**Background**

A consumer brand sells promotional gifts to companies, each printed with the customer's logo. It wants a palm-sized quadcopter with a fixed camera, made under contract. Recipients are adults and teenagers from 14 who have rarely flown before. The gift kit already has a 2.4 GHz transmitter, a USB charging lead for one 3.7 V lithium cell with a BT2.0 connector, and a tray.

**Goals**

- Take stills and video at 640 x 480 and store them on a microSD card (15 x 11 x 1 mm) that the user removes by hand. No live picture is needed.
- Hover for 0.09 h (5.4 minutes) on one charge, at 6.2 W from 3.7 V.
- Be ready to fly again within a minute of running flat, without tools.
- Hold its height when the sticks are released.
- Answer the transmitter at 50 m.
- Offer an unbroken gloss area on top, at least 15 mm across, for the logo.
- Last for 50 flights.

**Constraints**

- Volume: 100,000 a year.
- Size ready to fly, blades turning: within the tray's 80 x 80 x 40 mm.
- Mass: at most 25 g with battery and card.
- Loads: a hand leaning on its back with 50 N; a flight into a wall, taken as 20 N on one corner.
- Use: indoors, or outdoors in calm, dry air.
- The cell must ship under UN 38.3.
- Cost: at most US$12 ex works for the craft with battery and card.
- The maker is a contract manufacturer of small electronic goods. It has board assembly, toolmaking, plastics moulding, printing, ultrasonic welding and packing lines, and nearby suppliers of stamped, turned and die-cast metal, rubber, springs, films and foams, cables, motors, cells, optics and fasteners.

# The design

## What hovering and hitting a wall ask for

At the 25 g limit, a craft that can climb and correct itself needs about twice its weight in thrust: 50 g from four rotors. The energy is 6.2 W x 0.09 h = 0.56 Wh, or 150 mAh at 3.7 V. On a 23 g craft, 20 N is about 90 g of deceleration, so every heavy item inside must be held against 100 times its weight.

## Drive, body and power

| Choice | Option | Result |
|---|---|---|
| Drive | Brushed coreless motor, direct | One transistor per motor; taken |
| | Brushless motor | Six transistors per motor, 24 in all; loses on cost |
| | Geared, larger propeller | With a guard round them, the tray allows 36.5 mm discs. Ideal hover power falls 5%, which gear losses can eat, and eight gears are added |
| Body | Bare circuit board as frame | 20 N on a motor's lower end, 8.3 mm below the board's middle, bends a 4.6 x 0.8 mm arm to 338 MPa, near FR4's strength; no surface for a logo |
| | Two shells round an X-shaped board | Shells take the blows, the board carries the wiring; taken |
| Power | Fixed cell with charging port | Refilling 150 mAh in a minute takes 9 A; loses |
| | Pull-out cell | Swapped for a charged one; taken |

The motors stand 26 mm from the centre, 36.8 mm apart. Propellers of 34.8 mm leave 2 mm between discs and span 71.5 mm, so the blades clear the tray by 4 mm a side.

## Thrust from a 6 mm motor

The motor is 6 x 15 mm, 17,000 rpm/V and 1.3 ohm, which gives 0.56 mN m/A; its own friction takes about 0.05 A more.

| | Needed by propeller | Motor |
|---|---|---|
| Hover, 29,000 rpm | 0.205 mN m | 0.42 A; 1.71 V back-EMF + 0.55 V = 2.3 V |
| Full, 43,000 rpm | 0.45 mN m | 0.84 A; 2.53 + 1.09 = 3.6 V |

Full thrust is estimated at 50 g at 3.7 V, still to be tested; it falls as the cell runs down. Thrust follows speed squared, so 29,000 rpm gives 50 x (29/43)² = 23 g, the craft's weight.

With a 50 milliohm shunt in series, a stalled motor would draw 3.7 / 1.35 = 2.7 A. The controller reads the shunt and holds its mean to 0.85 A. The highest mean in all is then 4 x 0.85 + 0.22 for the electronics = 3.6 A. That stays within the cell's 3.75 A only if shunts and controller misread by less than 0.13 / 3.4 = 4%, so their tolerances must be added up first. The motor's two bronze bushes guide the shaft, and its end cap takes the push when a propeller is pressed on.

## Holding a motor between two shells

Each motor stands on a ledge in the lower pod, gripped by three ribs that are crushed by 0.1 mm each. A 6.2 mm seat in the upper shell keeps it upright, and a lip above keeps it in. Soft silicone bonds it into the board's ring. The pods are open below, but the motors nearly fill their seats, so propeller wash cools them mainly through the pod walls; how hot the motors get in a full flight must be measured. Dry use needs no seals.

A 20 N blow 6 mm above the floor acts 6.6 mm below the top of the pod tube. On an 8.1 / 6.3 mm ring that is 132 / 33 = 4 MPa, low for ABS.

## Stacking cell, recorder and controller

From the floor up:

- battery box, underside at 4.6 mm
- cell, 5.5 to 12.0 mm
- recorder board, 13.4 to 14.2 mm
- flight board, 17.2 to 18.0 mm, just under the seam
- crown at 26.3 mm, propeller hubs at 33 mm

The recorder has its own 20.8 mm square board because the card socket alone takes 12 x 11.4 mm. A ten-way connector joins the boards. A barometer on the flight board serves height holding, under foam that keeps gusts off it.

## A latch without a spring

The cell slides out at the rear. A tongue of the box floor, 17.7 long, 10 wide and 0.9 mm thick, hooks 1.6 mm up behind it. Pressing the tip down 2.2 mm takes at most 3 x 2,300 x 0.61 x 2.2 / 17.7³ = 1.7 N and bends the root to 1.7 x 17.7 / 1.35 = 22 MPa. In a crash the 4.3 g pack pushes on the hook with 4.2 N. The hook's face is square to the cell, and a hood shields the cell's head.

## Closing the shells

Four sprung loops on the lower shell snap 0.3 mm over lugs on the upper one and locate it. Four 1.2 x 6 mm tapping screws at the arm roots carry the load and clamp the board between bosses. They enter from below, so the back stays clean. The lugs' tops slope at 35 degrees, so the unscrewed shell pulls off without prying.

## Pieces and processes

At this volume moulds pay for themselves, and loops, latch, seats and bosses then come without extra pieces.

| Piece | Material | Process | What it asks of the shape |
|---|---|---|---|
| Lower shell | ABS | Injection moulding, two slides | Draft; 3 degrees where steel shuts on steel |
| Upper shell | ABS | Injection moulding, polished cavity | No ribs behind the logo |
| Lens bezel | ABS | Injection moulding | Gate on the hidden back |
| Propellers, two of each hand | PP | Injection moulding | Gate on the axis, so both blades fill alike |
| Propeller guard | PC | Injection moulding | Gates at its four hubs; no slides |
| Flight and recorder boards | FR4 | Etched, assembled and cut from panels | Rounded inner corners |
| Three pads | Foam | Die cutting | Flat outlines |

Bought: motors, camera with lens and ribbon, cell with protection circuit and plug, slide switch, card and its socket, connectors, antenna wire and screws.

## Wires and switching

Two 0.5 mm leads leave the bottom of each motor and climb a channel inside its pod to pads under the board arm. The camera's ribbon drops behind the camera to the recorder. The cell's lead loops behind the body, so the plug can be drawn by hand. The antenna is 300 / 2.45 / 4 = 31 mm for a quarter wave; a 30 mm wire lies under the crown. The slide switch bears only 50 mA, so it works a transistor that cuts all power.

## Assembly and service

1. Stick two foam pads on the recorder, plug in the camera and lay both in the lower shell.
2. In a jig, glue the motors into the flight board and solder their leads.
3. Press this unit home by the cans; it plugs into the recorder.
4. Stick the barometer's pad in the upper shell and glue the guard on the collars of its four pods; snap the shell on and drive the screws.
5. Glue on the bezel, then press on the propellers. A raised dot under each clockwise blade matches a sunk dot in the foot of its pod.
6. Insert card and cell, and pack the second cell in the kit.

For repair, the propellers are pulled off first, as the upper shell cannot pass them; then the screws open the body, and the guard comes off with the upper shell. A worn motor is unsoldered and twisted out of its silicone.

## Check against the brief

| Target | Verdict |
|---|---|
| 80 x 80 x 40 mm | Met: 2 x (18.38 + 17.38 + 1.5 + 1.0) = 76.5 mm each way with the guard, and 33 mm high |
| 25 g | To be weighed: 23 g, estimated, of which the guard is 2.1 g |
| 640 x 480 to removable microSD | Picture size and card: met, 640 x 480 sensor, card drawn out by a fingernail. Recording of stills and video: to be tested |
| 6.2 W in hover | Figures with the guard's weight; what its spokes cost in thrust comes on top. Camera idle: missed, (4 x 0.42 + 0.04) x 3.7 = 6.4 W plus what the idle recorder draws. Recording: missed, up to 7.0 W. The motors must be pulsed so fast that their current runs on through a diode between pulses, which at best takes 0.42 x 2.3 / 3.7 = 0.26 A each from the cell; how fast, tests on the winding must show |
| 0.09 h hover | Figures on the same terms. Recording: missed, 0.15 Ah / 1.90 A = 4.7 min at most; the faster pulses must bring the current well under 0.15 / 0.09 = 1.67 A. Idle: missed, 0.15 Ah / 1.72 A = 5.2 min at most, and less in truth, since the idle recorder draws a little and the craft lands at 3.2 V with some charge left |
| Flying again in a minute | To be tested. One cell alone would miss it, so a second of the same type is packed in the kit, which adds to the cost; the buyer has yet to agree to both. The user charges both before flying: 2 cells less the flat one leave 1 to swap in. The swap itself is to be tested: one latch, one plug |
| Height holding; 50 m range | To be tested |
| Logo area of 15 mm | Met: no rib behind the middle 18 mm |
| 50 flights | To be tested: 4.5 h on the brushes |
| 50 N on the back | To be tested. Each foot takes 12.5 N, or under 3 MPa at the prong tips; the dome is unproven, and so are the guard and the propeller hubs, which stand 4.7 and 6.7 mm above it and meet a flat hand first |
| 20 N into a wall | To be tested: up to 49 MPa in the guard and 4 MPa in the pod tube; the guard and its glue, the pod above the tube, which the lamp's window weakens, the arm joints and the latch need crash trials |
| Calm, dry air | Met: unsealed, as that use allows |
| UN 38.3 | To be shown by the cell supplier's report |
| US$12 | Not costed; brushed motors, moulded-in latch and loops, and few fasteners serve it, while the guard and the second cell add to it |

Still open:

- The recorder compresses pictures in software, so I expect only about 15 frames a second. The brief sets no rate; the buyer must say whether this is enough.
- The battery plug has no lock, so a hard knock may draw it and cut all power in flight. The lower shell needs a catch behind the plug's grip, which isn't in the model yet.

## Guarded blades and short flights

A beginner could fly bare blades into a face. So a guard, one polycarbonate frame, runs round the outside of all four propellers, 1.5 mm from their tips and level with the blades. It clears the tray by 1.7 mm a side. Under each propeller, four spokes carry it from a hub on the pod's collar.

A level hit of 20 N on one spoke stresses it to 20 x 0.77 / 0.44 + 20 / 1.85 = 46 MPa. Between two spokes the rim, taken as straight, sees 20 x 8.9 / 8 / 0.45 = 49 MPa. Polycarbonate yields near 60 MPa. A tilted craft hits with the rim's upper edge, which bends it further; as the guard meets a wall first, it belongs in the crash trials.

The guard's 2.1 g cost about 0.4 min of hover. Its spokes cover 7% of each disc, and what that costs in thrust is to be tested. Fingers still reach the blades from above and below, which rules out small children and isn't shown to be safe for users from 14 either. Before release, a dummy finger must be held into blades at 43,000 rpm; if they wound it, the guard needs bars above the blades and closer ones below.

The model that follows has neither the faster pulses nor the plug's catch, and both hold up its release. It holds one cell; the second joins it at packing.

design.py (build123d, millimetres) builds the pieces and their assembly, and ends with product, the parts list, where each made piece names the folder of its shop programs. Its other words: bodies: what moves as one, the first standing still; joins: how the copies of a body hold; joints: a tree, each at 0 in the pose drawn; after: joints that move first; holds_by: the pair that keeps a setting, or hand, or load; stops: copies that meet at the end of a range; cables: drawn only; order: each copy with the way it comes from, and how far; show: about six seconds of the product at work; comes_out: pulls right out; limbs: a latch, tab or flap that bends as part of its piece; yearly: how many are made in a year; spec: the ratings, loads, sizes and flows of such a product; drives: what moves each axis; tools: tool points with their payload; balances: it walks, flies, swims or balances; tolerances: datums, sizes and fits that matter, by piece. Part 1 of 2:

FILE: design.py
"""Nano camera quadcopter. The nose points to -y; the switch and the card are on the craft's right, -x."""

import functools
import math
from bisect import bisect
from itertools import accumulate

from build123d import *


# Airframe
ARM = 26  # from the middle to a motor's axis
HALF = ARM / math.sqrt(2)
HEIGHT, SEAM = 33, 18
WALL, DRAFT = 0.9, 1
SLOPE = math.tan(math.radians(DRAFT))
SHUT_OFF = 3  # the lean of faces at which steel shuts on steel in the shells' moulds
SHUT_SLOPE = math.tan(math.radians(SHUT_OFF))

# Rotors: the arm's bearing from +x, the hand (1 turns anticlockwise from above), the blades' bearing at rest
ROTORS = {"front left": (-45, -1, 73), "front right": (-135, 1, -52), "rear right": (135, -1, 31), "rear left": (45, 1, -5)}

# Skin: one X-shaped outline at the seam, with a canopy above it and a belly below
WAIST_SIDE, WAIST_FRONT, WAIST_REAR = 12, 13, 13.6  # from the middle to the bays between the arms
ARM_FALL, ARM_END = 31, 29  # the back falls away toward the first radius; the arms end inside the pods at the second
FLARE, NECK = 3, 26  # how fast the bays sweep out into the arms, and the radius toward which this sweep eases off
CANOPY, BELLY = (8.3, 2.3), (-5.2, 4)  # height from the seam, and fullness (2 is an ellipse)
LEAN = 0.1  # gives the skin 2.5 degrees of draft at the seam
BLEND = 0.6  # between arms and pods
CROWN_WALL = 1.2  # the canopy thickens toward its crown, where ribs would mark the gloss

# Coreless motor 6 x 15
MOTOR_D, MOTOR_L, MOTOR_Z = 6, 15, 9.3
SHAFT_D, SHAFT_OUT = 0.8, 5
CAN_WALL, CAP_H, CAP_IN = 0.3, 0.8, 2
STEM_D, BUSH_D, BUSH_L, STEM_Z, BOSS_H = 2, 1.5, 1.5, 5, 0.4  # the tube that carries magnet and bushes
MAGNET_D, WINDING_D, WINDING_T, COMMUTATOR_D = 4.3, 5.1, 0.25, 1.2
SEAT_D, LEDGE_D, END_PLAY = 6.2, 5.1, 0.2  # seat for a 6 mm can
SEAT_RIB_D, SEAT_RIB_L, BITE = 0.44, 2.1, 0.1  # three crush ribs grip the can, each by this bite

# Pods, from the top ring down to the feet
RING_R, RING_TOP, HUB_HOLE_R = 3, 26.5, 2.15
COLLAR_R, COLLAR_Z, COLLAR_TOP = 4, 24.6, 25.5
SHOULDER_R, POD_R, POD_CURVE, BOWL_CURVE = 4.1, 5.5, 28, 16
BOWL_R, BOWL_Z = 4.3, 12.6
TUBE_R, TUBE_END_R, TUBE_Z = 4.05, 3.85, 5
FOOT_R, PRONG_W, PRONG_TIP_W, PRONG_ROOT_R = 3.7, 3.8, 3, 0.4
PEG_D, PEG_TIP_D = 2.7, 2.4
DOT_D, DOT_H, DOT_AT = 1.1, 0.3, 4  # a dot under each clockwise blade and in the peg of its pod tells the two hands apart
BRIDGE_T = 1.1  # carries the peg
CHANNEL_W, CHANNEL_R = 1.5, 3.85  # way for the motor leads, in a bulge on the inner side of the tube

# Clip loops on the lower shell, lugs on the upper
LOOP_IN, POST_IN, LOOP_OUT, LOOP_W, LOOP_GAP = 5.7, 5.9, 6.65, 7.4, 4.8
BAR_Z, BAR_TOP, POST_KNEE, POST_FOOT = 18.85, 19.7, 16, 13.4
LUG_R, LUG_H, LUG_ANGLE = 6, 0.55, 44
LUG_SLOPE = 35  # of its top, so that the unscrewed shell pulls off without prying
LAND_R = LOOP_IN - 0.1  # a loop that is knocked bears on this land above the lug before its posts yield
POST_LEAN, POST_TOP = 0.1, BAR_TOP - 0.35  # the posts' inner faces lean by so much above the seam and again below it, as the mould shuts beside them
FINGER_W = 4.1  # of the steel that forms the underside of a bar
LAMP_WINDOW_Z, ROOT_R = 14.5, 0.6  # a lamp shines out under each bar; the posts are free down to the window's round corners

# Nose, camera and bezel
NOSE_W, NOSE_Y, NOSE_R = 8.1, -13.9, 0.7
CAMERA_W, CAMERA_T, BARREL_D, BARREL_L, GLASS_D = 6, 2.5, 5.5, 2.5, 3.3  # lens barrel M5.5
GLASS_RIM_D, GLASS_IN = 4.2, 0.9
CAMERA_Y, BARREL_HOLE_D = NOSE_Y + WALL + 0.05, BARREL_D + 0.2
CAMERA_BACK = CAMERA_Y + CAMERA_T
CAMERA_RIB_X, CAMERA_RIB_D, CAMERA_RIB_L, CAMERA_BITE = 2.2, 0.6, 1.6, 0.15  # it lies level on two ribs of the lower shell, and two of the upper are crushed on it
STOP_X, STOP_T, STOP_L, STOP_Z = 2.6, 0.9, 1.2, 19.5  # two ribs of the upper shell stand behind it, beside its ribbon's 4 mm neck
BEZEL_D, BEZEL_L, BEZEL_LIP, BEZEL_OPENING = 7.5, 2.3, 0.7, 4.9

# Battery box and cell
BOX_W, BOX_Z, BOX_R = 22.8, 4.6, 1.8
VENT_X, VENT_W, VENT_TOP = 4.4, 3.3, 8.8
VENT_END = -3.5
CELL_W, CELL_L, CELL_H, CELL_Y = 17, 25, 6.5, -10.3  # pouch cell 651725
CELL_Z, CELL_HEAD, CELL_R = BOX_Z + WALL, 3.5, 1.5
BAY_W, BAY_H = CELL_W + 0.5, CELL_H + 0.6
RIB_T, RIB_Y = 0.9, 6
CELL_END, HEAD_R = CELL_Y + CELL_L, 0.6
PULL_X, PULL_W, PULL_L, PULL_T = -5.5, 4.5, 7, 0.15  # the cell's pull tab of tape

# A hood shields the cell's head, and a sprung tongue of the floor hooks behind it
MOUTH_W = BAY_W + 0.2
HOOD_W, HOOD_END, HOOD_TOP = MOUTH_W + 2 * WALL, CELL_END + 1, CELL_Z + BAY_H + WALL + 0.05
HOOD_SWEEP = 26  # its roof joins the belly along a V, behind which the gap between them is wide enough for the mould's slide
LATCH_W, LATCH_Y, LATCH_END, LATCH_SLOT, LATCH_SWING = 10, 0, HOOD_END + 2, 1, 7.3
HOOK_W, HOOK_Y, HOOK_H, HOOK_LAND = 5, CELL_END + 0.2, 1.6, 0.6
HOOK_WINDOW_W, HOOK_WINDOW_Y = HOOK_W + 0.4, 10  # the mould reaches the hook's face through this window

# Shell screws, tapping 1.2 x 6, with 3 of full thread in the upper bosses
SCREW_AT, SCREW_D, SCREW_L = 17.8, 1.2, 6
PILOT_D, PILOT_L, CLEAR_D, HEAD_HOLE_D, UPPER_BOSS_D, LOWER_BOSS_D = 0.95, 5.6, 1.4, 2.6, 2.5, 4.3

# Flight board
BOARD_T = 0.8
BOARD_Z = SEAM - BOARD_T
BOARD_X, BOARD_Y, BOARD_ARM_W, BOARD_ROOT = 10.75, 11.9, 4.6, 20
BOARD_RING_R, BOARD_HOLE_D, TAB_W, TAB_R = 4.25, MOTOR_D + 0.1, 3, 5.4  # the motors are glued in the rings
NOTCH_W, NOTCH_Y = CAMERA_W + 1, CAMERA_BACK + 0.85  # for the camera, with its ribbon behind it
TAIL_W, TAIL_Y = 6, 13.4  # carries the battery socket
SCREW_Z = BOARD_Z - WALL
MOTOR_PAD_AT, MOTOR_PAD_PITCH = 21.9, 1.3
ANTENNA_D, ANTENNA_HOLE_D, ANTENNA_AT, ANTENNA_RISE, ANTENNA_TIP = 0.5, 0.6, (8.6, 2.2), 3.6, (-7, -1.5)
BAROMETER_AT = (-8.2, 7.6)
CROSS_T, CROSS_Z = 0.8, 21  # crossed ribs under the crown carry the barometer's foam

# Board-to-board connector, Hirose DF12, 10 ways, 3.0 between the boards
STACK_AT, STACK_H = (7, -2.6), 3
STACK_BODY, STACK_ISLAND, STACK_BASE, STACK_IN, STACK_GRIP = (4.7, 3.8), (3.1, 2.4), 0.7, 1.5, 0.04

# Recorder board
RECORDER_W, RECORDER_R, RECORDER_Z = 20.8, 1.5, BOARD_Z - STACK_H - BOARD_T
RECORDER_TOP = RECORDER_Z + BOARD_T
RIBBON_SOCKET_Y, RIBBON_MOUTH = -6, 1.9  # Hirose FH26, 19 ways; its mouth lies so far toward the nose
CARD_W, CARD_L, CARD_T, CARD_OUT = 11, 15, 0.8, -13.1  # microSD
HOLDER_AT, HOLDER_W, HOLDER_L, HOLDER_H = (CARD_OUT + 9.7, 3.2), 12, 11.4, 1.4
CARD_Z = RECORDER_TOP + 0.35
CARD_SLOT_W, CARD_SLOT_H, CONTACT_PITCH = 12, 1.5, 1.1
NAIL_W, NAIL_H = 9, 2.15  # a fingernail reaches behind the ridge of the card
STATUS_AT, STATUS_HOLE_D = (-9, -4.6), 1.2  # the lamp that shows recording

# Slide switch MK-12C02 with the 2.5 mm lever, which stands 0.9 out of the skin
SWITCH_AT, SWITCH_L, SWITCH_W, SWITCH_H, SWITCH_TRAVEL = (-8.8, -0.4), 6.7, 2.6, 1.4, 1.5
LEVER_L, LEVER_W, LEVER_H, LEVER_PLAY = 2.5, 1.3, 1.1, 0.5
SLIDER_W = 4
SWITCH_FRONT, SWITCH_PEG_D, SWITCH_PEGS = 1.6, 0.9, [(-0.33, -1.5), (-0.33, 1.5)]

# Battery socket and plug, BT2.0: two round 1.0 pins at 2.0 pitch, no lock
SOCKET_Y, SOCKET_W, SOCKET_L, SOCKET_H = 10.7, 6.2, 4.5, 3.3
PIN_D, PIN_PITCH, LEG_Y, LEG_D, LEG_HOLE_D = 1, 2, 11.5, 0.8, 1
PLUG_W, PLUG_H, PLUG_IN, PLUG_KEY, GRIP_L = 5, 2.2, 3, 0.7, 3.8
PLUG_Y, PLUG_Z = SOCKET_Y + SOCKET_L, BOARD_Z - SOCKET_H / 2

# Foam pads: width and free thickness
# The cell's is squeezed by 30%, the barometer's by 25%; the recorder's is the largest, and keeps that board on its ribs.
CELL_PAD, RECORDER_PAD, BAROMETER_PAD = (6, 2), (9, 2), (4.5, 4)
CELL_PAD_AT, RECORDER_PAD_AT, PAD_R = (0, 7), (-2.4, 4.5), 0.8

# Propeller
TIP_GAP = 2
PROP_R = HALF - TIP_GAP / 2
HUB_D, SHANK_D, HUB_Z, DOME_Z = 3.7, 3.5, 25.3, 31.2
DIMPLE_D, DIMPLE_H = 0.8, 0.3  # the gate's scar lies sunk in it, on the axis
BORE_D, BORE_L = 0.75, 4  # pressed on the 0.8 mm motor shaft over its whole length
BORE_UNDER, BORE_OVER = 0.05, 0.035  # its tolerance: the widest bore is still tight on the shaft
BLADE_EDGE, BLADE_CAMBER, BLADE_SWEEP = 0.15, 0.05, 0.03  # camber, and the trail of the chord's middle, as shares of the chord
BLADE = [(0.8, 3.2, 22, 0.8, 30.1), (4, 5.1, 19, 0.75, 30.1), (7, 6.3, 16, 0.75, 30.1), (10, 6.7, 13.5, 0.75, 30.15), (13, 6.1, 11.5, 0.75, 30.2), (15.5, 4.5, 10, 0.7, 30.3), (18, 1.6, 9, 0.4, 30.4)]
# share of the chord from the trailing edge, share of the thickness
BLADE_SECTION = [(0, 0), (0.08, 0.5), (0.2, 0.92), (0.35, 1), (0.5, 1), (0.7, 1), (0.85, 0.97), (0.95, 0.62), (1, 0)]
# radius, leading edge, trailing edge
PLANFORM = [(1, 1.4, -1.4), (3, 2, -2.2), (6, 2.7, -3.1), (10, 3.05, -3.5), (13.5, 2.65, -3), (16, 1.7, -1.9)]

# Guard: one frame round all four propellers, on the collars of the pods
GUARD_R, GUARD_T, GUARD_ARC = PROP_R + 1.5, 1, 224  # inner radius, thickness, and how far it runs round each propeller
GUARD_Z, GUARD_BELT, GUARD_TOP = 28, 28.6, 31  # the rim is widest at its belt, level with the spokes' ends
GUARD_HUB_R, GUARD_HUB_Z, GUARD_HUB_TOP, GUARD_LIP = 5, 24.8, 27.7, 0.9
GUARD_SPOKE_W, GUARD_SPOKE_ROOT, GUARD_SPOKE_TIP = 1.4, (24.8, 27.55), (28.3, 29.05)  # the spokes stay 1 mm under the blades
GUARD_LINK_AT, GUARD_LINK = HALF + 8, (2.2, 2.4)  # closes the frame between two propellers

UP, DOWN = (Align.CENTER, Align.CENTER, Align.MIN), (Align.CENTER, Align.CENTER, Align.MAX)


def on_arms(radius):
    """Four places on the arms, each with its x pointing outward."""
    return PolarLocations(radius, 4, start_angle=45)


def on_arm(bearing, radius, across=0, z=0):
    turn = math.radians(bearing)
    return [radius * math.cos(turn) - across * math.sin(turn), radius * math.sin(turn) + across * math.cos(turn), z]


def swell(half, x, y, z):
    """Under 1 inside the skin of that half, 1 on it."""
    height, full = half
    r, turn, rise = math.hypot(x, y), math.atan2(y, x), (z - SEAM) / height
    waists = ((WAIST_SIDE, math.cos(turn) ** 2), (WAIST_REAR if y > 0 else WAIST_FRONT, math.sin(turn) ** 2))
    bay = sum(share * (1 - (waist / ARM_FALL) ** 2) * (r / waist) ** FLARE for waist, share in waists) / (1 + (r / NECK) ** 8)
    plan = (r / ARM_FALL) ** 2 + (r / ARM_END) ** 20 + bay * math.cos(2 * turn) ** 2
    return plan + LEAN * rise + (1 - LEAN) * abs(rise) ** full


@functools.cache
def contour(half, z):
    """Points round the skin at one height, from the tip of an arm, closer together near the tips."""

    def spot(turn):
        near, far = 0, ARM_FALL
        for _ in range(40):
            r = (near + far) / 2
            near, far = (near, r) if swell(half, r * math.cos(turn), r * math.sin(turn), z) > 1 else (r, far)
        return (r * math.cos(turn), r * math.sin(turn))

    def eighth(tip, bay):
        fine = [math.radians(tip + (bay - tip) * (k / 60) ** 1.5) for k in range(61)]
        spots = [spot(turn) for turn in fine]
        run = [0, *accumulate(math.dist(a, b) for a, b in zip(spots, spots[1:]))]
        steps = [(bisect(run, s := run[-1] * k * (k + 7) / 98) - 1, s) for k in range(7)]
        return [spot(fine[i] + (fine[i + 1] - fine[i]) * (s - run[i]) / (run[i + 1] - run[i])) for i, s in steps] + [spots[-1]]

    left = eighth(-45, -90)[:0:-1] + eighth(-45, 0)[:-1] + eighth(45, 0)[:0:-1] + eighth(45, 90)
    ring = left + [(-x, y) for x, y in left[-2:0:-1]]
    return [Vector(x, y, z) for x, y in ring[7:] + ring[:7]]


@functools.cache
def skin(half, rim=0, crown=0):
    """The canopy or the belly, lofted through its contours; with walls so thick at its rim and its crown, the room that they leave inside."""
    steps = [Vector(0.001, 0, 0), Vector(0, 0.001, 0), Vector(0, 0, 0.001)]
    outward = lambda p: Vector(*(swell(half, *(p + d)) - swell(half, *(p - d)) for d in steps)).normalized()
    levels = [SEAM + half[0] * math.sin(math.radians(86) * k / 15) for k in range(16)]
    rows = [[p - outward(p) * (rim + (crown - rim) * (z - SEAM) / half[0]) for p in contour(half, z)] for z in levels]
    for k, z in ((0, SEAM), (-1, rows[-1][0].Z)):
        rows[k] = [Vector(p.X, p.Y, z) for p in rows[k]]
    return Solid.make_loft([Wire([Edge.make_spline(row, periodic=True, parameters=list(range(len(row) + 1)))]) for row in rows])


def arm_joints(part):
    """The edges along which the arms run into the pods."""
    back = part.faces().filter_by(GeomType.BSPLINE).sort_by(SortBy.AREA)[-1]
    return [e for e in back.edges() if math.hypot(e.center().X, e.center().Y) > ARM - POD_R and abs(e.center().Z - SEAM) > 0.1]


def turned(*points):
    """A round part from its outline of (radius, z)."""
    with BuildPart() as part:
        with BuildSketch(Plane.XZ):
            Polygon(*points, align=None)
        revolve(axis=Axis.Z)
    return part.part


def sector(points, angle):
    """An outline of (radius, z) swung about a pod's axis, evenly to both sides of +x."""
    with BuildPart() as swung:
        with BuildSketch(Plane.XZ.rotated((0, 0, -angle / 2))):
            Polygon(*points, align=None)
        revolve(axis=Axis.Z, revolution_arc=angle)
    return swung.part


def crush_ribs(gripped, rib, length):
    """Three round ribs along z that bite into a shaft of that diameter; their upper ends taper, as a lead-in."""
    with BuildPart() as ribs:
        with PolarLocations(gripped / 2 - BITE + rib / 2, 3):
            add(turned((0, 0), (rib / 2, 0), (rib / 2, length - 0.8), (0.03, length), (0, length)))
    return ribs.part


def nose(way, inset=0):
    """Half of the square nose above (1) or below (-1) the seam; with an inset, the camera's pocket."""
    half, front = NOSE_W / 2 - inset, NOSE_Y + inset
    with BuildPart() as block:
        with BuildSketch(Plane.XY.offset(SEAM)):
            with Locations((0, front)):
                Rectangle(2 * half + 2 * half * SLOPE, 4, align=(Align.CENTER, Align.MIN))
        extrude(amount=way * half, taper=DRAFT)
        if not inset:
            fillet(block.edges().group_by(Axis.Z)[-(way > 0)].filter_by(Axis.Y), NOSE_R)
    return block.part


def barrel_hole():
    with BuildPart() as hole:
        with BuildSketch(Plane.XZ.offset(-CAMERA_Y - 0.5)):
            with Locations((0, SEAM)):
                Circle(BARREL_HOLE_D / 2)
        extrude(amount=2)
        with BuildSketch(Plane.XY.offset(SEAM)):
            with Locations((0, CAMERA_Y)):
                Rectangle(NOSE_W, 2.6)
        extrude(amount=NOSE_W / 2, both=True, taper=SHUT_OFF, mode=Mode.INTERSECT)
    return hole.part


def camera_ribs(way, bite=0):
    """Two ribs on the roof (1) or the floor (-1) of the camera's pocket."""
    with BuildPart() as ribs:
        with BuildSketch(Plane.XZ.offset(-CAMERA_Y - CAMERA_RIB_L)):
            with Locations((0, SEAM + way * (CAMERA_W / 2 - bite + CAMERA_RIB_D / 2))), GridLocations(2 * CAMERA_RIB_X, 0, 2, 1):
                Circle(CAMERA_RIB_D / 2)
        extrude(amount=CAMERA_RIB_L + 0.3)
    return ribs.part


def camera_stops():
    """Their sloped ends push the camera forward against the nose as the shell goes on."""
    with BuildPart() as stops:
        with BuildSketch(Plane.XY.offset(STOP_Z)):
            with Locations((-STOP_X, CAMERA_BACK + 0.02), (STOP_X, CAMERA_BACK + 0.02)):
                Rectangle(STOP_T, STOP_L, align=(Align.CENTER, Align.MIN))
        extrude(amount=CANOPY[0], taper=-DRAFT / 2)
        chamfer(stops.edges().group_by(Axis.Z)[0].group_by(Axis.Y)[0], 0.5)
    return stops.part


def clip_lug():
    """The lug with its sloped top, and the land above it."""
    root = SEAM + LUG_H + (LUG_R - LAND_R) * math.tan(math.radians(LUG_SLOPE))
    return sector([(POD_R - 0.5, SEAM), (LUG_R, SEAM), (LUG_R, SEAM + LUG_H), (LAND_R, root), (LAND_R - 0.02, BAR_TOP - 0.3), (POD_R - 0.5, BAR_TOP + 0.3)], LUG_ANGLE)


@functools.cache
def upper_outside():
    with BuildPart() as pod:
        with BuildSketch(Plane.XZ) as side:
            with BuildLine():
                RadiusArc((POD_R, SEAM), (SHOULDER_R, COLLAR_Z), -POD_CURVE)
                Polyline((SHOULDER_R, COLLAR_Z), (COLLAR_R, COLLAR_Z), (COLLAR_R - 0.05, COLLAR_TOP), (RING_R, COLLAR_TOP), (RING_R - 0.05, RING_TOP), (0, RING_TOP), (0, SEAM), (POD_R, SEAM))
            make_face()
            fillet([v for v in side.vertices() if (round(v.X, 2), round(v.Y, 2)) in ((COLLAR_R - 0.05, COLLAR_TOP), (RING_R - 0.05, RING_TOP))], 0.4)
        revolve(axis=Axis.Z)
    with BuildPart() as shell:
        add(skin(CANOPY))
        with on_arms(ARM):
            add(pod.part)
        fillet(arm_joints(shell), BLEND)
        add(nose(1))
        with on_arms(ARM):
            add(clip_lug())
    return shell.part


@functools.cache
def upper_room():
    top = MOTOR_Z + MOTOR_L + END_PLAY
    with BuildPart() as pod:
        with BuildSketch(Plane.XZ):
            with BuildLine():
                RadiusArc((POD_R - WALL, SEAM), (SHOULDER_R - 0.4, top - 1.7), WALL - POD_CURVE)
                Polyline((SHOULDER_R - 0.4, top - 1.7), (SEAT_D / 2 + 0.02, top - 1), (SEAT_D / 2, top), (HUB_HOLE_R, top), (HUB_HOLE_R - 0.03, RING_TOP), (0, RING_TOP), (0, SEAM), (POD_R - WALL, SEAM))
            make_face()
        revolve(axis=Axis.Z)
    with BuildPart() as boss:
        with BuildSketch(Plane.XY.offset(SEAM)):
            Circle(UPPER_BOSS_D / 2)
        extrude(amount=CANOPY[0], taper=-DRAFT / 2)
        with Locations((0, 0, SEAM)):
            Cone(PILOT_D / 2 + 0.02, PILOT_D / 2 - 0.02, PILOT_L, align=UP, mode=Mode.SUBTRACT)
            Cone(PILOT_D / 2 + 0.2, PILOT_D / 2 - 0.1, 0.3, align=UP, mode=Mode.SUBTRACT)
    with BuildPart() as room:
        add(skin(CANOPY, WALL, CROWN_WALL))
        with on_arms(ARM):
            add(pod.part)
        add(nose(1, WALL))
        with on_arms(SCREW_AT):
            add(boss.part, mode=Mode.SUBTRACT)
        add([camera_ribs(1, CAMERA_BITE), camera_stops()], mode=Mode.SUBTRACT)
        with BuildSketch(Plane.XY.offset(CROSS_Z)):
            with Locations(BAROMETER_AT):
                Rectangle(BAROMETER_PAD[0], CROSS_T)
                Rectangle(CROSS_T, BAROMETER_PAD[0])
        extrude(amount=CANOPY[0], taper=-DRAFT / 2, mode=Mode.SUBTRACT)
    return room.part


@functools.cache
def upper_windows():
    """Notches in the rim for the lens barrel and the switch."""
    with BuildPart() as windows:
        add(barrel_hole())
        with BuildSketch(Plane.XY.offset(SEAM)):
            with Locations((-WAIST_SIDE + 0.5, SWITCH_AT[1])):
                Rectangle(3, LEVER_W + SWITCH_TRAVEL + 2 * LEVER_PLAY)
        extrude(amount=SWITCH_H + LEVER_PLAY, both=True, taper=SHUT_OFF)
    return windows.part


def make_upper_shell():
    with BuildPart() as shell:
        add(upper_outside())
        add(upper_room(), mode=Mode.SUBTRACT)
        add(upper_windows(), mode=Mode.SUBTRACT)
    return shell.part


def battery_box(inset=0):
    with BuildPart() as box:
        with BuildSketch(Plane.XY.offset(BOX_Z + inset)):
            RectangleRounded(BOX_W - 2 * inset, BOX_W - 2 * inset, BOX_R - inset)
        extrude(amount=SEAM - BOX_Z - inset, taper=-DRAFT)
        fillet(box.edges().group_by(Axis.Z)[0], 0.2 if inset else 0.8)
    return box.part


def over_hood(width, end):
    """The room above the hood's roof, which falls toward the tail."""
    start = BOX_W / 2 - WALL / 2
    with BuildPart() as room:
        with BuildSketch(Plane.YZ):
            Polygon((start, HOOD_TOP), (end, HOOD_TOP - (end - start) * SLOPE), (end, SEAM), (start, SEAM), align=None)
        extrude(amount=width / 2, both=True)
        with BuildSketch(Plane.XY.offset(BOX_Z)):
            wing = start + width * math.tan(math.radians(HOOD_SWEEP))
            Polygon((0, start), (width, wing), (width, wing + end), (-width, wing + end), (-width, wing), align=None)
        extrude(amount=SEAM, mode=Mode.INTERSECT)
    return room.part


def battery_hood():
    """The hood behind the box, and the end of the latch's tongue beyond it."""
    with BuildPart() as hood:
        with BuildSketch(Plane.XY.offset(BOX_Z)):
            with Locations((0, HOOD_END)):
                RectangleRounded(HOOD_W, HOOD_END - RIB_Y, 0.6, align=(Align.CENTER, Align.MAX))
        extrude(amount=BOARD_Z - WALL - BOX_Z, taper=-DRAFT)
        add(over_hood(BOX_W, LATCH_END), mode=Mode.SUBTRACT)
        with BuildSketch(Plane.XY.offset(BOX_Z)):
            with Locations((0, LATCH_END)):
                RectangleRounded(LATCH_W, LATCH_END - RIB_Y, 1.5, align=(Align.CENTER, Align.MAX))
        extrude(amount=WALL)
    return hood.part


def latch_hook():
    """Square to the cell, with a ramp behind: the cell rides in over it, and a fingernail on it lets the cell out."""
    top = CELL_Z + HOOK_H
    with BuildPart() as hook:
        with BuildSketch(Plane.YZ):
            Polygon((HOOK_Y, BOX_Z), (LATCH_END, BOX_Z), (LATCH_END, CELL_Z - 0.2), (HOOK_Y + HOOK_LAND, top), (HOOK_Y, top), align=None)
        extrude(amount=HOOK_W / 2, both=True)
    return hook.part


def lead_channel(inset=0):
    """The bulge on the inner side of a pod tube; with an inset, the way for the motor's leads in it."""
    with BuildPart() as channel:
        with BuildSketch(Plane.XY.offset(TUBE_Z + WALL + inset)):
            with Locations((-CHANNEL_R - WALL + inset + 0.1, 0)):
                RectangleRounded(3, CHANNEL_W + 2 * (WALL - inset), 1.3 - inset, align=(Align.MIN, Align.CENTER))
        extrude(amount=BOWL_Z + 2 - TUBE_Z - WALL, taper=-DRAFT)
    return channel.part


def clip_loop():
    """Two thin posts and a bar with a lead-in, which snaps over the upper shell's lug."""
    with BuildPart() as loop:
        add(sector([(BOWL_R, POST_FOOT), (LOOP_OUT, POST_KNEE), (LOOP_OUT, BAR_TOP - 0.2), (LOOP_OUT - 0.15, BAR_TOP),
                    (LUG_R + 0.15, BAR_TOP), (POST_IN + POST_LEAN, POST_TOP), (POST_IN, SEAM), (POD_R - 0.5, SEAM)], 120))
        with BuildSketch(Plane.YZ) as frame:
            top, foot, lean = BAR_TOP + 0.05, POST_FOOT - 0.5, (SEAM - POST_FOOT) * SLOPE
            Polygon((0, BAR_Z), (LOOP_GAP / 2, BAR_Z), (LOOP_GAP / 2 + lean, foot), (LOOP_W / 2 - lean, foot), (LOOP_W / 2, SEAM), (LOOP_W / 2, top), (0, top), align=None)
            fillet(frame.vertices().group_by(Axis.Y)[-1].sort_by(Axis.X)[-1], 1.1)
            fillet([v for v in frame.vertices() if math.dist((v.X, v.Y), (LOOP_GAP / 2, BAR_Z)) < 0.01], 0.3)
            mirror(about=Plane.YZ)
        extrude(amount=LOOP_OUT + 1, mode=Mode.INTERSECT)
        add(sector([(LOOP_IN, BAR_Z), (LUG_R + 0.15, BAR_Z), (LUG_R + 0.15, BAR_TOP), (LOOP_IN, BAR_Z + 0.2)], LUG_ANGLE - 4))
    return loop.part


@functools.cache
def lower_outside():
    with BuildPart() as bowl:
        with BuildSketch(Plane.XZ):
            with BuildLine():
                RadiusArc((POD_R, SEAM), (BOWL_R, BOWL_Z), BOWL_CURVE)
                Polyline((BOWL_R, BOWL_Z), (0, BOWL_Z), (0, SEAM), (POD_R, SEAM))
            make_face()
        revolve(axis=Axis.Z)
    with BuildPart() as leg:
        add(turned((TUBE_R, BOWL_Z), (TUBE_END_R, TUBE_Z), (FOOT_R, 0.3), (FOOT_R - 0.2, 0), (FOOT_R - WALL, 0), (LEDGE_D / 2 + 0.05, TUBE_Z), (PEG_D / 2, TUBE_Z), (PEG_TIP_D / 2, 0.2), (PEG_TIP_D / 2 - 0.2, 0), (0, 0), (0, BOWL_Z)))
        with BuildSketch(Plane.XZ) as gaps:  # two prongs stay, one on each side of the arm's line
            Polygon((PRONG_TIP_W / 2, 0), (POD_R, 0), (POD_R, TUBE_Z), (PRONG_W / 2, TUBE_Z), align=None)
            fillet(gaps.vertices().group_by(Axis.Y)[-1].sort_by(Axis.X)[0], PRONG_ROOT_R)
            mirror(about=Plane.YZ)
        extrude(amount=POD_R, both=True, mode=Mode.SUBTRACT)
        add(lead_channel())
    with BuildPart() as shell:
        add(skin(BELLY))
        with on_arms(ARM):
            add(bowl.part)
        fillet(arm_joints(shell), BLEND)
        add(battery_box())
        add(battery_hood())
        add(nose(-1))
        with on_arms(ARM):
            add(leg.part)
            add(clip_loop())
    return shell.part


@functools.cache
def lower_room():
    with BuildPart() as pod:
        with BuildSketch(Plane.XZ):
            with BuildLine():
                RadiusArc((POD_R - WALL, SEAM), (BOWL_R - 0.7, BOWL_Z + 0.9), BOWL_CURVE - WALL)
                Polyline((BOWL_R - 0.7, BOWL_Z + 0.9), (SEAT_D / 2 + 0.04, BOWL_Z + 0.3), (SEAT_D / 2, MOTOR_Z), (LEDGE_D / 2 + 0.04, MOTOR_Z), (LEDGE_D / 2, TUBE_Z + BRIDGE_T), (0, TUBE_Z + BRIDGE_T), (0, SEAM), (POD_R - WALL, SEAM))
            make_face()
        revolve(axis=Axis.Z)
        with BuildSketch(Plane.XY.offset(TUBE_Z)):  # air holes on both sides of the bridge that carries the peg
            Circle(LEDGE_D / 2 - 0.1)
            Rectangle(PEG_D + 0.2, LEDGE_D, mode=Mode.SUBTRACT)
        extrude(amount=BRIDGE_T, taper=-2 * DRAFT)
        add(lead_channel(WALL))
        with Locations((0, 0, MOTOR_Z)):
            add(crush_ribs(MOTOR_D, SEAT_RIB_D, SEAT_RIB_L), mode=Mode.SUBTRACT)
    with BuildPart() as room:
        add(skin(BELLY, WALL, WALL))
        with on_arms(ARM):
            add(pod.part)
        add(battery_box(WALL))
        add(nose(-1, WALL))
        add(camera_ribs(-1), mode=Mode.SUBTRACT)
        with BuildSketch(Plane.XY.offset(BOARD_Z)):  # bosses under the flight board
            with on_arms(SCREW_AT):
                Circle(LOWER_BOSS_D / 2)
        extrude(amount=BELLY[0], taper=-DRAFT, mode=Mode.SUBTRACT)
        with BuildSketch(Plane.XY.offset(RECORDER_Z)):  # ribs that guide the cell and carry the recorder
            with GridLocations(BAY_W + 3.3, 2 * RIB_Y, 2, 2):
                Rectangle(3, RIB_T - 0.15)
        extrude(amount=BOX_Z - RECORDER_Z, taper=-0.6, mode=Mode.SUBTRACT)
    return room.part


def inside_bar():
    """The cone about a pod's axis that ends at the inner edge of a loop's bar."""
    return turned((0, TUBE_Z), (LOOP_IN - (BAR_Z - TUBE_Z) * SHUT_SLOPE, TUBE_Z), (LOOP_IN, BAR_Z), (0, BAR_Z))


def under_bar():
    """The way up between the posts of a loop, by which the mould reaches the bar."""
    with BuildPart() as way:
        with BuildSketch(Plane.XY.offset(BAR_Z)):
            with Locations((LOOP_OUT, 0)):
                Rectangle(LOOP_OUT / 2, FINGER_W, align=(Align.MAX, Align.CENTER))
        extrude(amount=POST_FOOT - BAR_Z, taper=-SHUT_OFF)
        add(inside_bar(), mode=Mode.SUBTRACT)
    return way.part


def loop_relief():
    """Frees the posts of a loop from the wall behind them, so that they spring, and opens the lamp's window between them."""
    with BuildPart() as relief:
        with BuildSketch(Plane.XZ.rotated((0, 0, -85))) as side:
            Polygon((0, POST_FOOT + 0.1), (BOWL_R - 0.9, POST_FOOT + 0.1), (POST_IN - POST_LEAN, POST_KNEE + 0.2), (POST_IN, SEAM), (0, SEAM), align=None)
            fillet(side.vertices().sort_by(Axis.X)[-2], 2)
        revolve(axis=Axis.Z, revolution_arc=170)
        with BuildSketch(Plane.XY.offset(POST_FOOT)):
            Rectangle(2 * LOOP_OUT, LOOP_W + 0.15)
        extrude(amount=BAR_TOP - POST_FOOT, taper=-SHUT_OFF, mode=Mode.INTERSECT)
        add(under_bar(), mode=Mode.SUBTRACT)
    with BuildPart() as window:
        with BuildSketch(Plane.YZ) as frame:
            half, lean = LOOP_GAP / 2 - 0.05, (SEAM - LAMP_WINDOW_Z) * SHUT_SLOPE
            Polygon((lean - half, LAMP_WINDOW_Z), (half - lean, LAMP_WINDOW_Z), (half, SEAM), (-half, SEAM), align=None)
            fillet(frame.vertices().group_by(Axis.Y)[0], ROOT_R)
        extrude(amount=LOOP_IN)
        add(inside_bar(), mode=Mode.INTERSECT)
        add(relief.part)
    return window.part


@functools.cache
def lower_notches():
    """Notches in the rim for the lens barrel and the four loops."""
    with BuildPart() as notches:
        with on_arms(ARM):
            add(loop_relief())
        add(barrel_hole())
    return notches.part


@functools.cache
def lower_recesses():
    """What opens downward: the two vents of the battery box, the latch's slots, the screws' holes and the dots in two pegs."""
    with BuildPart() as recesses:
        with BuildSketch(Plane.XY.offset(BOX_Z - 1)):
            with Locations((-VENT_X, -BOX_W / 2 - 1), (VENT_X, -BOX_W / 2 - 1)):
                Rectangle(VENT_W + 0.1, BOX_W / 2 + 1 + VENT_END, align=(Align.CENTER, Align.MIN))
        extrude(amount=VENT_TOP - BOX_Z + 1, taper=DRAFT)
        with BuildSketch(Plane.XY.offset(BOX_Z - 1)):
            for x in (-(LATCH_W + LATCH_SLOT) / 2, (LATCH_W + LATCH_SLOT) / 2):
                SlotCenterPoint((x, LATCH_END), (x, LATCH_Y + LATCH_SLOT / 2), LATCH_SLOT)
            with Locations((0, HOOK_Y)):
                Rectangle(HOOK_WINDOW_W, HOOK_Y - HOOK_WINDOW_Y, align=(Align.CENTER, Align.MAX))
        extrude(amount=WALL + 1.3)
        with Locations(*(Pos(*on_arm(bearing, ARM)) for bearing, hand, _ in ROTORS.values() if hand < 0)):
            Cone(DOT_D / 2, DOT_D / 2 - 0.1, DOT_H, align=UP)
        with BuildSketch(Plane.XY.offset(SCREW_Z)):
            with on_arms(SCREW_AT):
                Circle(HEAD_HOLE_D / 2)
        extrude(amount=BELLY[0], taper=-DRAFT)
        with Locations((0, 0, SCREW_Z)):
            with on_arms(SCREW_AT):
                Cylinder(CLEAR_D / 2, WALL, align=UP)
    return recesses.part


def bay_mouth(length=10):
    """The openings at the rear: the way through the hood for the cell, and above it the notch that holds the battery socket."""
    with BuildPart() as mouth:
        with BuildSketch(Plane.XZ.offset(-HOOK_WINDOW_Y + 0.5)):
            with Locations((0, CELL_Z)):
                Rectangle(MOUTH_W, BAY_H, align=(Align.CENTER, Align.MIN))
        extrude(amount=-length, taper=-DRAFT * 0.6)
        with Locations((0, HOOK_WINDOW_Y, SEAM)):
            Box(SOCKET_W + 0.3, length, BOARD_T + SOCKET_H + 0.1, align=(Align.CENTER, Align.MIN, Align.MAX))
    return mouth.part


def card_slot(length=8):
    """Opening for a microSD card with its nail notch, and the hole for the recorder's lamp."""
    with BuildPart() as slot:
        with BuildSketch(Plane.YZ.offset(-BOX_W / 2 + 1.5)):
            with Locations((HOLDER_AT[1], CARD_Z + CARD_T / 2)):
                RectangleRounded(CARD_SLOT_W, CARD_SLOT_H, 0.3)
                RectangleRounded(NAIL_W, NAIL_H, 0.6, align=(Align.CENTER, Align.MIN))
            with Locations((STATUS_AT[1], CARD_Z + CARD_T / 2)):
                Circle(STATUS_HOLE_D / 2)
        extrude(amount=-length, taper=-DRAFT)
    return slot.part


def make_lower_shell():
    with BuildPart() as shell:
        add(lower_outside())
        for opening in (lower_room(), lower_notches(), lower_recesses(), bay_mouth(), card_slot()):
            add(opening, mode=Mode.SUBTRACT)
        add(latch_hook())
    return shell.part


def make_lens_bezel():
    with BuildPart() as bezel:
        with BuildSketch(Plane.XZ) as side:
            bore, seat = BARREL_HOLE_D / 2, BEZEL_L - BEZEL_LIP
            Polygon((bore + 0.2, 0), (BEZEL_D / 2, 0), (BEZEL_D / 2 - 0.05, BEZEL_L), (BEZEL_OPENING / 2 + 0.4, BEZEL_L), (BEZEL_OPENING / 2, BEZEL_L - 0.3), (BEZEL_OPENING / 2, seat), (bore, seat), (bore, 0.3), align=None)
            fillet(side.vertices().group_by(Axis.Y)[-1].sort_by(Axis.X)[-1], 0.4)
        revolve(axis=Axis.Z)
    return bezel.part


def camber_line(hand, radius, chord, angle, z):
    """Trailing edge, middle and leading edge of a blade's section; the leading edge is the high one."""
    slope = math.tan(math.radians(angle))
    return [Vector(radius, hand * (share - BLADE_SWEEP) * chord, z + (share * slope + rise) * chord) for share, rise in ((-0.5, 0), (0, BLADE_CAMBER), (0.5, 0))]


def blade_section(hand, radius, chord, angle, thick, z):
    """A cambered section with a round nose, which tapers to its trailing edge."""
    line = Edge.make_three_point_arc(*camber_line(hand, radius, chord, angle, z))
    back, face = ([line @ along + Vector(0, 0, way * (BLADE_EDGE + (thick - BLADE_EDGE) * share) / 2) for along, share in BLADE_SECTION] for way in (1, -1))
    curve = lambda points: Edge.make_spline(points, parameters=[along for along, _ in BLADE_SECTION])
    return Wire([curve(back), Edge.make_line(back[-1], face[-1]), curve(face), Edge.make_line(face[0], back[0])])


def propeller(hand):
    with BuildPart() as blade:
        add(Solid.make_loft([blade_section(hand, *row) for row in BLADE]))
        with BuildSketch(Plane.XY.offset(HUB_Z)):
            with BuildLine():
                outline = Spline(*((r, hand * lead) for r, lead, _ in PLANFORM), (PROP_R, 0), *((r, hand * trail) for r, _, trail in PLANFORM[::-1]))
                Line(outline @ 1, outline @ 0)
            make_face()
        extrude(amount=HEIGHT - HUB_Z, mode=Mode.INTERSECT)
        if hand < 0:
            with Locations((DOT_AT, 0, BLADE[0][-1] - DOT_H)):
                Cone(DOT_D / 2 - 0.1, DOT_D / 2, 2 * DOT_H, align=UP)
    with BuildPart() as prop:
        with BuildSketch(Plane.XZ):
            with BuildLine():
                Polyline((HUB_D / 2, DOME_Z), (HUB_D / 2, DOME_Z - 2.3), (SHANK_D / 2, HUB_Z), (BORE_D / 2 + 0.2, HUB_Z), (BORE_D / 2, HUB_Z + 0.3), (BORE_D / 2, HUB_Z + BORE_L),
                         (0, HUB_Z + BORE_L), (0, HEIGHT - DIMPLE_H), (DIMPLE_D / 2 - 0.05, HEIGHT - DIMPLE_H), (DIMPLE_D / 2, HEIGHT), (DIMPLE_D, HEIGHT))
                TangentArc((HUB_D / 2, DOME_Z), (DIMPLE_D, HEIGHT), tangent=(0, 1))
            make_face()
        revolve(axis=Axis.Z)
        with PolarLocations(0, 2):
            add(blade.part)
    return prop.part


def make_propeller_ccw():
    return propeller(1)


def make_propeller_cw():
    return propeller(-1)


def make_propeller_guard():
    """A rim level with the blades; under each propeller, four spokes carry it from a hub that sits on the pod's collar."""
    root, out = GUARD_HUB_R - 0.5, GUARD_R + GUARD_T
    with BuildPart() as spoke:
        with BuildSketch(Plane.XY.offset(GUARD_HUB_Z)):
            with Locations((root, 0)):
                Rectangle(out - GUARD_T / 2 - root, GUARD_SPOKE_W, align=(Align.MIN, Align.CENTER))
        extrude(amount=GUARD_TOP - GUARD_HUB_Z, taper=DRAFT)
        with BuildSketch(Plane.XZ):
            Polygon((COLLAR_R, GUARD_SPOKE_ROOT[0]), (out, GUARD_SPOKE_TIP[0]), (out, GUARD_SPOKE_TIP[1]), (COLLAR_R, GUARD_SPOKE_ROOT[1]), align=None)
        extrude(amount=GUARD_SPOKE_W, both=True, mode=Mode.INTERSECT)
    with BuildPart() as quarter:
        add(turned((COLLAR_R + 0.1, GUARD_HUB_Z), (GUARD_HUB_R, GUARD_HUB_Z), (GUARD_HUB_R - 0.05, GUARD_HUB_TOP), (COLLAR_R + 0.15, GUARD_HUB_TOP), (COLLAR_R + 0.1, COLLAR_TOP + GUARD_LIP),
                   (RING_R + 0.12, COLLAR_TOP + GUARD_LIP), (RING_R + 0.1, COLLAR_TOP), (COLLAR_R + 0.08, COLLAR_TOP)))
        with PolarLocations(0, 4, start_angle=-45, angular_range=120):
            add(spoke.part)
        add(sector([(GUARD_R, GUARD_Z), (out - 0.1, GUARD_Z), (out, GUARD_BELT), (out - 0.05, GUARD_TOP), (GUARD_R + 0.05, GUARD_TOP)], GUARD_ARC))
    with BuildPart() as guard:
        with on_arms(ARM):
            add(quarter.part)
        with BuildSketch(Plane.XY.offset(GUARD_Z)):
            with PolarLocations(GUARD_LINK_AT, 4):
                Rectangle(*GUARD_LINK)
        extrude(amount=GUARD_TOP - GUARD_Z, taper=DRAFT)
    return guard.part


def make_flight_board():
    """X-shaped, with a motor ring and a lamp tab at each tip."""
    long, short = ((BOARD_ROOT + way * BOARD_ARM_W / 2) / math.sqrt(2) for way in (1, -1))
    with BuildPart() as board:
        with BuildSketch() as plan:
            with BuildLine():
                for way in (1, -1):
                    ThreePointArc((way * long, -short), (way * BOARD_X, 0), (way * long, short))
                    ThreePointArc((-short, way * long), (0, way * BOARD_Y), (short, way * long))
                    Line((way * long, short), (way * short, long))
                    Line((way * long, -short), (way * short, -long))
            make_face()
            with on_arms((BOARD_ROOT + ARM) / 2):
                Rectangle(ARM - BOARD_ROOT, BOARD_ARM_W)
            with on_arms(ARM):
                Circle(BOARD_RING_R)
                Rectangle(TAB_R, TAB_W, align=(Align.MIN, Align.CENTER))
            with Locations((0, NOTCH_Y)):
                Rectangle(NOTCH_W, 4, align=(Align.CENTER, Align.MAX), mode=Mode.SUBTRACT)
            Rectangle(TAIL_W, TAIL_Y, align=(Align.CENTER, Align.MIN))
            fillet([v for v in plan.vertices() if Vector(v).length > ARM - BOARD_RING_R or abs(v.X) < NOTCH_W], 0.5)
            with on_arms(ARM):
                Circle(BOARD_HOLE_D / 2, mode=Mode.SUBTRACT)
            with on_arms(SCREW_AT):
                Circle(CLEAR_D / 2, mode=Mode.SUBTRACT)
            with Locations(SWITCH_AT), Locations(*SWITCH_PEGS):
                Circle(SWITCH_PEG_D / 2, mode=Mode.SUBTRACT)
            with Locations(ANTENNA_AT):
                Circle(ANTENNA_HOLE_D / 2, mode=Mode.SUBTRACT)
            with Locations((0, LEG_Y)), GridLocations(PIN_PITCH, 0, 2, 1):
                Circle(LEG_HOLE_D / 2, mode=Mode.SUBTRACT)
        extrude(amount=BOARD_T)
    return board.part


def make_recorder_board():
    with BuildPart() as board:
        with BuildSketch():
            RectangleRounded(RECORDER_W, RECORDER_W, RECORDER_R)
        extrude(amount=BOARD_T)
    return board.part


def foam_pad(width, thick):
    with BuildPart() as pad:
        with BuildSketch():
            RectangleRounded(width, width, PAD_R)
        extrude(amount=thick)
    return pad.part


def make_battery_pad():
    return foam_pad(*CELL_PAD)


def make_recorder_pad():
    return foam_pad(*RECORDER_PAD)


def make_barometer_pad():
    return foam_pad(*BAROMETER_PAD)


def make_motor_can():
    """The steel can with its central tube; z = 0 is the motor's lower end."""
    outer, inner, roof = MOTOR_D / 2, MOTOR_D / 2 - CAN_WALL, MOTOR_L - CAN_WALL
    return turned((inner, CAP_H), (outer, CAP_H), (outer, MOTOR_L - 0.2), (outer - 0.2, MOTOR_L), (STEM_D / 2 + 0.2, MOTOR_L), (STEM_D / 2, MOTOR_L + BOSS_H), (BUSH_D / 2, MOTOR_L + BOSS_H),
                  (BUSH_D / 2, STEM_Z), (STEM_D / 2, STEM_Z), (STEM_D / 2, roof), (inner, roof))


def make_motor_magnet():
    return turned((STEM_D / 2, STEM_Z), (MAGNET_D / 2, STEM_Z), (MAGNET_D / 2, MOTOR_L - CAN_WALL), (STEM_D / 2, MOTOR_L - CAN_WALL))


def make_motor_bush():
    return turned((SHAFT_D / 2 + 0.015, 0), (BUSH_D / 2, 0), (BUSH_D / 2, BUSH_L), (SHAFT_D / 2 + 0.015, BUSH_L))


def make_motor_end_cap():
    """It takes the shaft's thrust and carries the two wire brushes."""
    spigot, top = MOTOR_D / 2 - CAN_WALL, CAP_H + CAP_IN
    with BuildPart() as cap:
        add(turned((0, 0), (MOTOR_D / 2 - 0.2, 0), (MOTOR_D / 2 - 0.02, 0.2), (MOTOR_D / 2 - 0.02, CAP_H), (spigot, CAP_H), (spigot, top), (spigot - 0.6, top), (spigot - 0.6, CAP_H), (0, CAP_H)))
        with PolarLocations(0, 2), Locations(Location((COMMUTATOR_D / 2 + 0.1, -0.8, CAP_H + CAP_IN / 2), (-90, 0, 0))):
            Cylinder(0.08, 3, align=UP)
    return cap.part


def make_motor_shaft():
    """The shaft with its commutator."""
    r, hub, top = SHAFT_D / 2, COMMUTATOR_D / 2, MOTOR_L + SHAFT_OUT
    return turned((0, CAP_H + 0.02), (r, CAP_H + 0.2), (r, CAP_H + 0.4), (hub, CAP_H + 0.4), (hub, STEM_Z - 0.05), (r, STEM_Z - 0.05), (r, top - 0.15), (r - 0.15, top), (0, top))


def make_motor_winding():
    """The self-supporting cup winding on its disc."""
    outer, floor, top = WINDING_D / 2, STEM_Z - 1.5, MOTOR_L - 1
    return turned((COMMUTATOR_D / 2, floor), (outer, floor), (outer, top), (outer - WINDING_T, top), (outer - WINDING_T, floor + 0.8), (COMMUTATOR_D / 2, floor + 0.8))


def make_camera():
    """Image sensor in its square holder, with the lens barrel along z."""
    front = CAMERA_T + BARREL_L
    with BuildPart() as camera:
        Box(CAMERA_W, CAMERA_W, CAMERA_T, align=UP)
        add(turned((0, CAMERA_T), (BARREL_D / 2, CAMERA_T), (BARREL_D / 2, front - 0.2), (BARREL_D / 2 - 0.2, front), (GLASS_D / 2 + 0.5, front), (GLASS_D / 2 + 0.4, front + 0.3), (GLASS_D / 2, front + 0.2),
                   (GLASS_D / 2, front - 0.4), (GLASS_RIM_D / 2, front - 0.4), (GLASS_RIM_D / 2, front - GLASS_IN), (0, front - GLASS_IN)))
    return camera.part


def make_lens():
    with BuildPart() as lens:
        with BuildSketch(Plane.XZ):
            with BuildLine():
                Polyline((0, GLASS_IN + 0.5), (0, 0), (GLASS_RIM_D / 2, 0), (GLASS_RIM_D / 2, GLASS_IN - 0.4), (GLASS_D / 2, GLASS_IN - 0.4), (GLASS_D / 2, GLASS_IN))
                TangentArc((0, GLASS_IN + 0.5), (GLASS_D / 2, GLASS_IN), tangent=(1, 0))
            make_face()
        revolve(axis=Axis.Z)
    return lens.part


def make_battery():
    with BuildPart() as cell:
        Box(CELL_W, CELL_L - CELL_HEAD, CELL_H, align=(Align.CENTER, Align.MIN, Align.MIN))
        fillet(cell.edges().filter_by(lambda e: e.center().Y < CELL_L - CELL_HEAD - 1), CELL_R)
    return cell.part


def make_battery_head():
    """The cell's tabs and protection circuit under their polyimide tape, whose end is the pull tab."""
    with BuildPart() as head:
        Box(CELL_W, CELL_HEAD, CELL_H, align=(Align.CENTER, Align.MIN, Align.MIN))
        fillet(head.edges().filter_by(Axis.Y), CELL_R)
        fillet(head.edges().group_by(Axis.Y)[-1], HEAD_R)
        with BuildSketch(Plane.XY.offset(CELL_H / 2)):
            with Locations((PULL_X, CELL_HEAD + PULL_L)):
                RectangleRounded(PULL_W, PULL_L + 2, 1.5, align=(Align.CENTER, Align.MAX))
        extrude(amount=PULL_T)
    return head.part


def plug_nose(play=0):
    """Across the plug's nose; two cut corners key it."""
    with BuildSketch() as section:
        Rectangle(PLUG_W + play, PLUG_H + play)
        chamfer(section.vertices().group_by(Axis.Y)[0], PLUG_KEY)
    return section.sketch


def make_battery_socket():
    """Its mouth lies at the origin and faces +y; its two legs go up through the flight board."""
    with BuildPart() as socket:
        Box(SOCKET_W, SOCKET_L, SOCKET_H, align=(Align.CENTER, Align.MAX, Align.CENTER))
        with BuildSketch(Plane.XZ):
            add(plug_nose(0.06))
        extrude(amount=PLUG_IN, mode=Mode.SUBTRACT)
        with BuildSketch(Plane.XZ.offset(PLUG_IN)):
            with GridLocations(PIN_PITCH, 0, 2, 1):
                Circle(PIN_D / 2)
        extrude(amount=0.3 - PLUG_IN)
        with Locations((0, LEG_Y - PLUG_Y, SOCKET_H / 2)), GridLocations(PIN_PITCH, 0, 2, 1):
            Cylinder(LEG_D / 2, BOARD_T + 0.6, align=UP)
    return socket.part


def make_battery_plug():
    """The nose goes into the socket; the waisted grip stays outside it."""
    with BuildPart() as plug:
        with BuildSketch(Plane.XZ):
            add(plug_nose())
            with GridLocations(PIN_PITCH, 0, 2, 1):
                Circle(PIN_D / 2, mode=Mode.SUBTRACT)
        extrude(amount=PLUG_IN - 0.05)
        Box(SOCKET_W, GRIP_L, SOCKET_H - 0.2, align=(Align.CENTER, Align.MIN, Align.CENTER))
        with Locations((0, GRIP_L / 2)), GridLocations(SOCKET_W + 2, 0, 2, 1):
            Cylinder(1.5, SOCKET_H, mode=Mode.SUBTRACT)
    return plug.part


def make_stack_socket():
    with BuildPart() as socket:
        Box(*STACK_BODY, STACK_BASE, align=UP)
        Box(*STACK_ISLAND, STACK_BASE + STACK_IN, align=UP)
        chamfer(socket.edges().group_by(Axis.Z)[-1], 0.3)
    return socket.part


def make_stack_plug():
    """It hangs under z = 0; its two rows of contacts spring against the socket's."""
    with BuildPart() as plug:
        Box(*STACK_BODY, STACK_H - STACK_BASE, align=DOWN)
        with Locations((0, 0, STACK_BASE - STACK_H)):
            Box(STACK_ISLAND[0], STACK_ISLAND[1] - STACK_GRIP, STACK_IN + 0.1, align=UP, mode=Mode.SUBTRACT)
    return plug.part


def make_switch():
    with BuildPart() as case:
        with Locations((-SWITCH_FRONT, 0)):
            Box(SWITCH_W, SWITCH_L, SWITCH_H, align=(Align.MIN, Align.CENTER, Align.MIN))
        with Locations((-SWITCH_FRONT + 0.3, 0, SWITCH_H / 2)):
            Box(1.6, SLIDER_W + SWITCH_TRAVEL, LEVER_H + 0.06, align=(Align.MIN, Align.CENTER, Align.CENTER), mode=Mode.SUBTRACT)
            Box(1, LEVER_W + SWITCH_TRAVEL + 0.2, LEVER_H + 0.06, mode=Mode.SUBTRACT)
        with Locations(*SWITCH_PEGS):
            Cylinder(SWITCH_PEG_D / 2 - 0.05, 0.5, align=DOWN)
    return case.part


def make_switch_slider():
    toward = (Align.MIN, Align.CENTER, Align.CENTER)
    with BuildPart() as slider:
        with Locations((-SWITCH_FRONT - LEVER_L, 0, SWITCH_H / 2)):
            Box(LEVER_L + 1, LEVER_W, LEVER_H, align=toward)
        fillet(slider.edges().group_by(Axis.X)[0], 0.2)
        with Locations((-SWITCH_FRONT + 0.33, 0, SWITCH_H / 2)):
            Box(1.54, SLIDER_W, LEVER_H, align=toward)
    return slider.part


def make_card_socket():
    """Push-pull holder for a microSD card; its mouth is at -x."""
    with BuildPart() as holder:
        Box(HOLDER_L, HOLDER_W, HOLDER_H, align=UP)
        with Locations((CARD_OUT + CARD_L - HOLDER_AT[0], 0, CARD_Z - RECORDER_TOP)):
            Box(CARD_L, CARD_W + 0.1, CARD_T + 0.04, align=(Align.MAX, Align.CENTER, Align.MIN), mode=Mode.SUBTRACT)
        with Locations((HOLDER_L / 2 - 2.5, 0.65, CARD_Z - RECORDER_TOP)), GridLocations(0, CONTACT_PITCH, 1, 8):  # sprung contacts, which also keep the card in
            Box(1.5, 0.6, 0.04, align=UP)
    return holder.part


def make_memory_card():
    """microSD, 15 x 11, with its narrow end toward +x and its cut edge beside contact 1."""
    side = CARD_W / 2
    with BuildPart() as card:
        with BuildSketch() as plan:
            Polygon((0, -side), (8.6, -side), (9.9, 1.3 - side), (CARD_L, 1.3 - side), (CARD_L, side), (0, side), align=None)
            fillet(plan.vertices().group_by(Axis.X)[0] + plan.vertices().group_by(Axis.X)[-1], 0.8)
        extrude(amount=CARD_T)
        Box(1.2, CARD_W - 2, 1, align=(Align.MIN, Align.CENTER, Align.MIN))
    return card.part

def make_antenna():
    """A quarter wave of insulated wire that rises from the board and curls under the crown."""
    x, y = ANTENNA_AT
    start, radius, bend = math.atan2(y, x), math.hypot(x, y), 1.5
    ring = lambda turn: Vector(radius * math.cos(start + turn), radius * math.sin(start + turn), ANTENNA_RISE)
    with BuildPart() as wire:
        with BuildLine():
            rise = Line((x, y, -BOARD_T), (x, y, ANTENNA_RISE - bend))
            knee = TangentArc(rise @ 1, ring(-bend / radius), tangent=(0, 0, 1))
            TangentArc(knee @ 1, (*ANTENNA_TIP, ANTENNA_RISE), tangent=knee % 1)
        with BuildSketch(Plane.XY.offset(-BOARD_T)):
            with Locations(ANTENNA_AT):
                Circle(ANTENNA_D / 2)
        sweep()
    return wire.part


def make_screw():
    return turned((0, -SCREW_L), (0.1, -SCREW_L), (SCREW_D / 2, 0.96 - SCREW_L), (SCREW_D / 2, 0), (1.15, 0), (1.15, 0.55), (0.75, 1), (0.6, 1), (0, 0.3))


MOTORS = [Location(on_arm(bearing, ARM, z=MOTOR_Z), (0, 0, bearing)) for bearing, _, _ in ROTORS.values()]
FORWARD = (90, 0, 0)
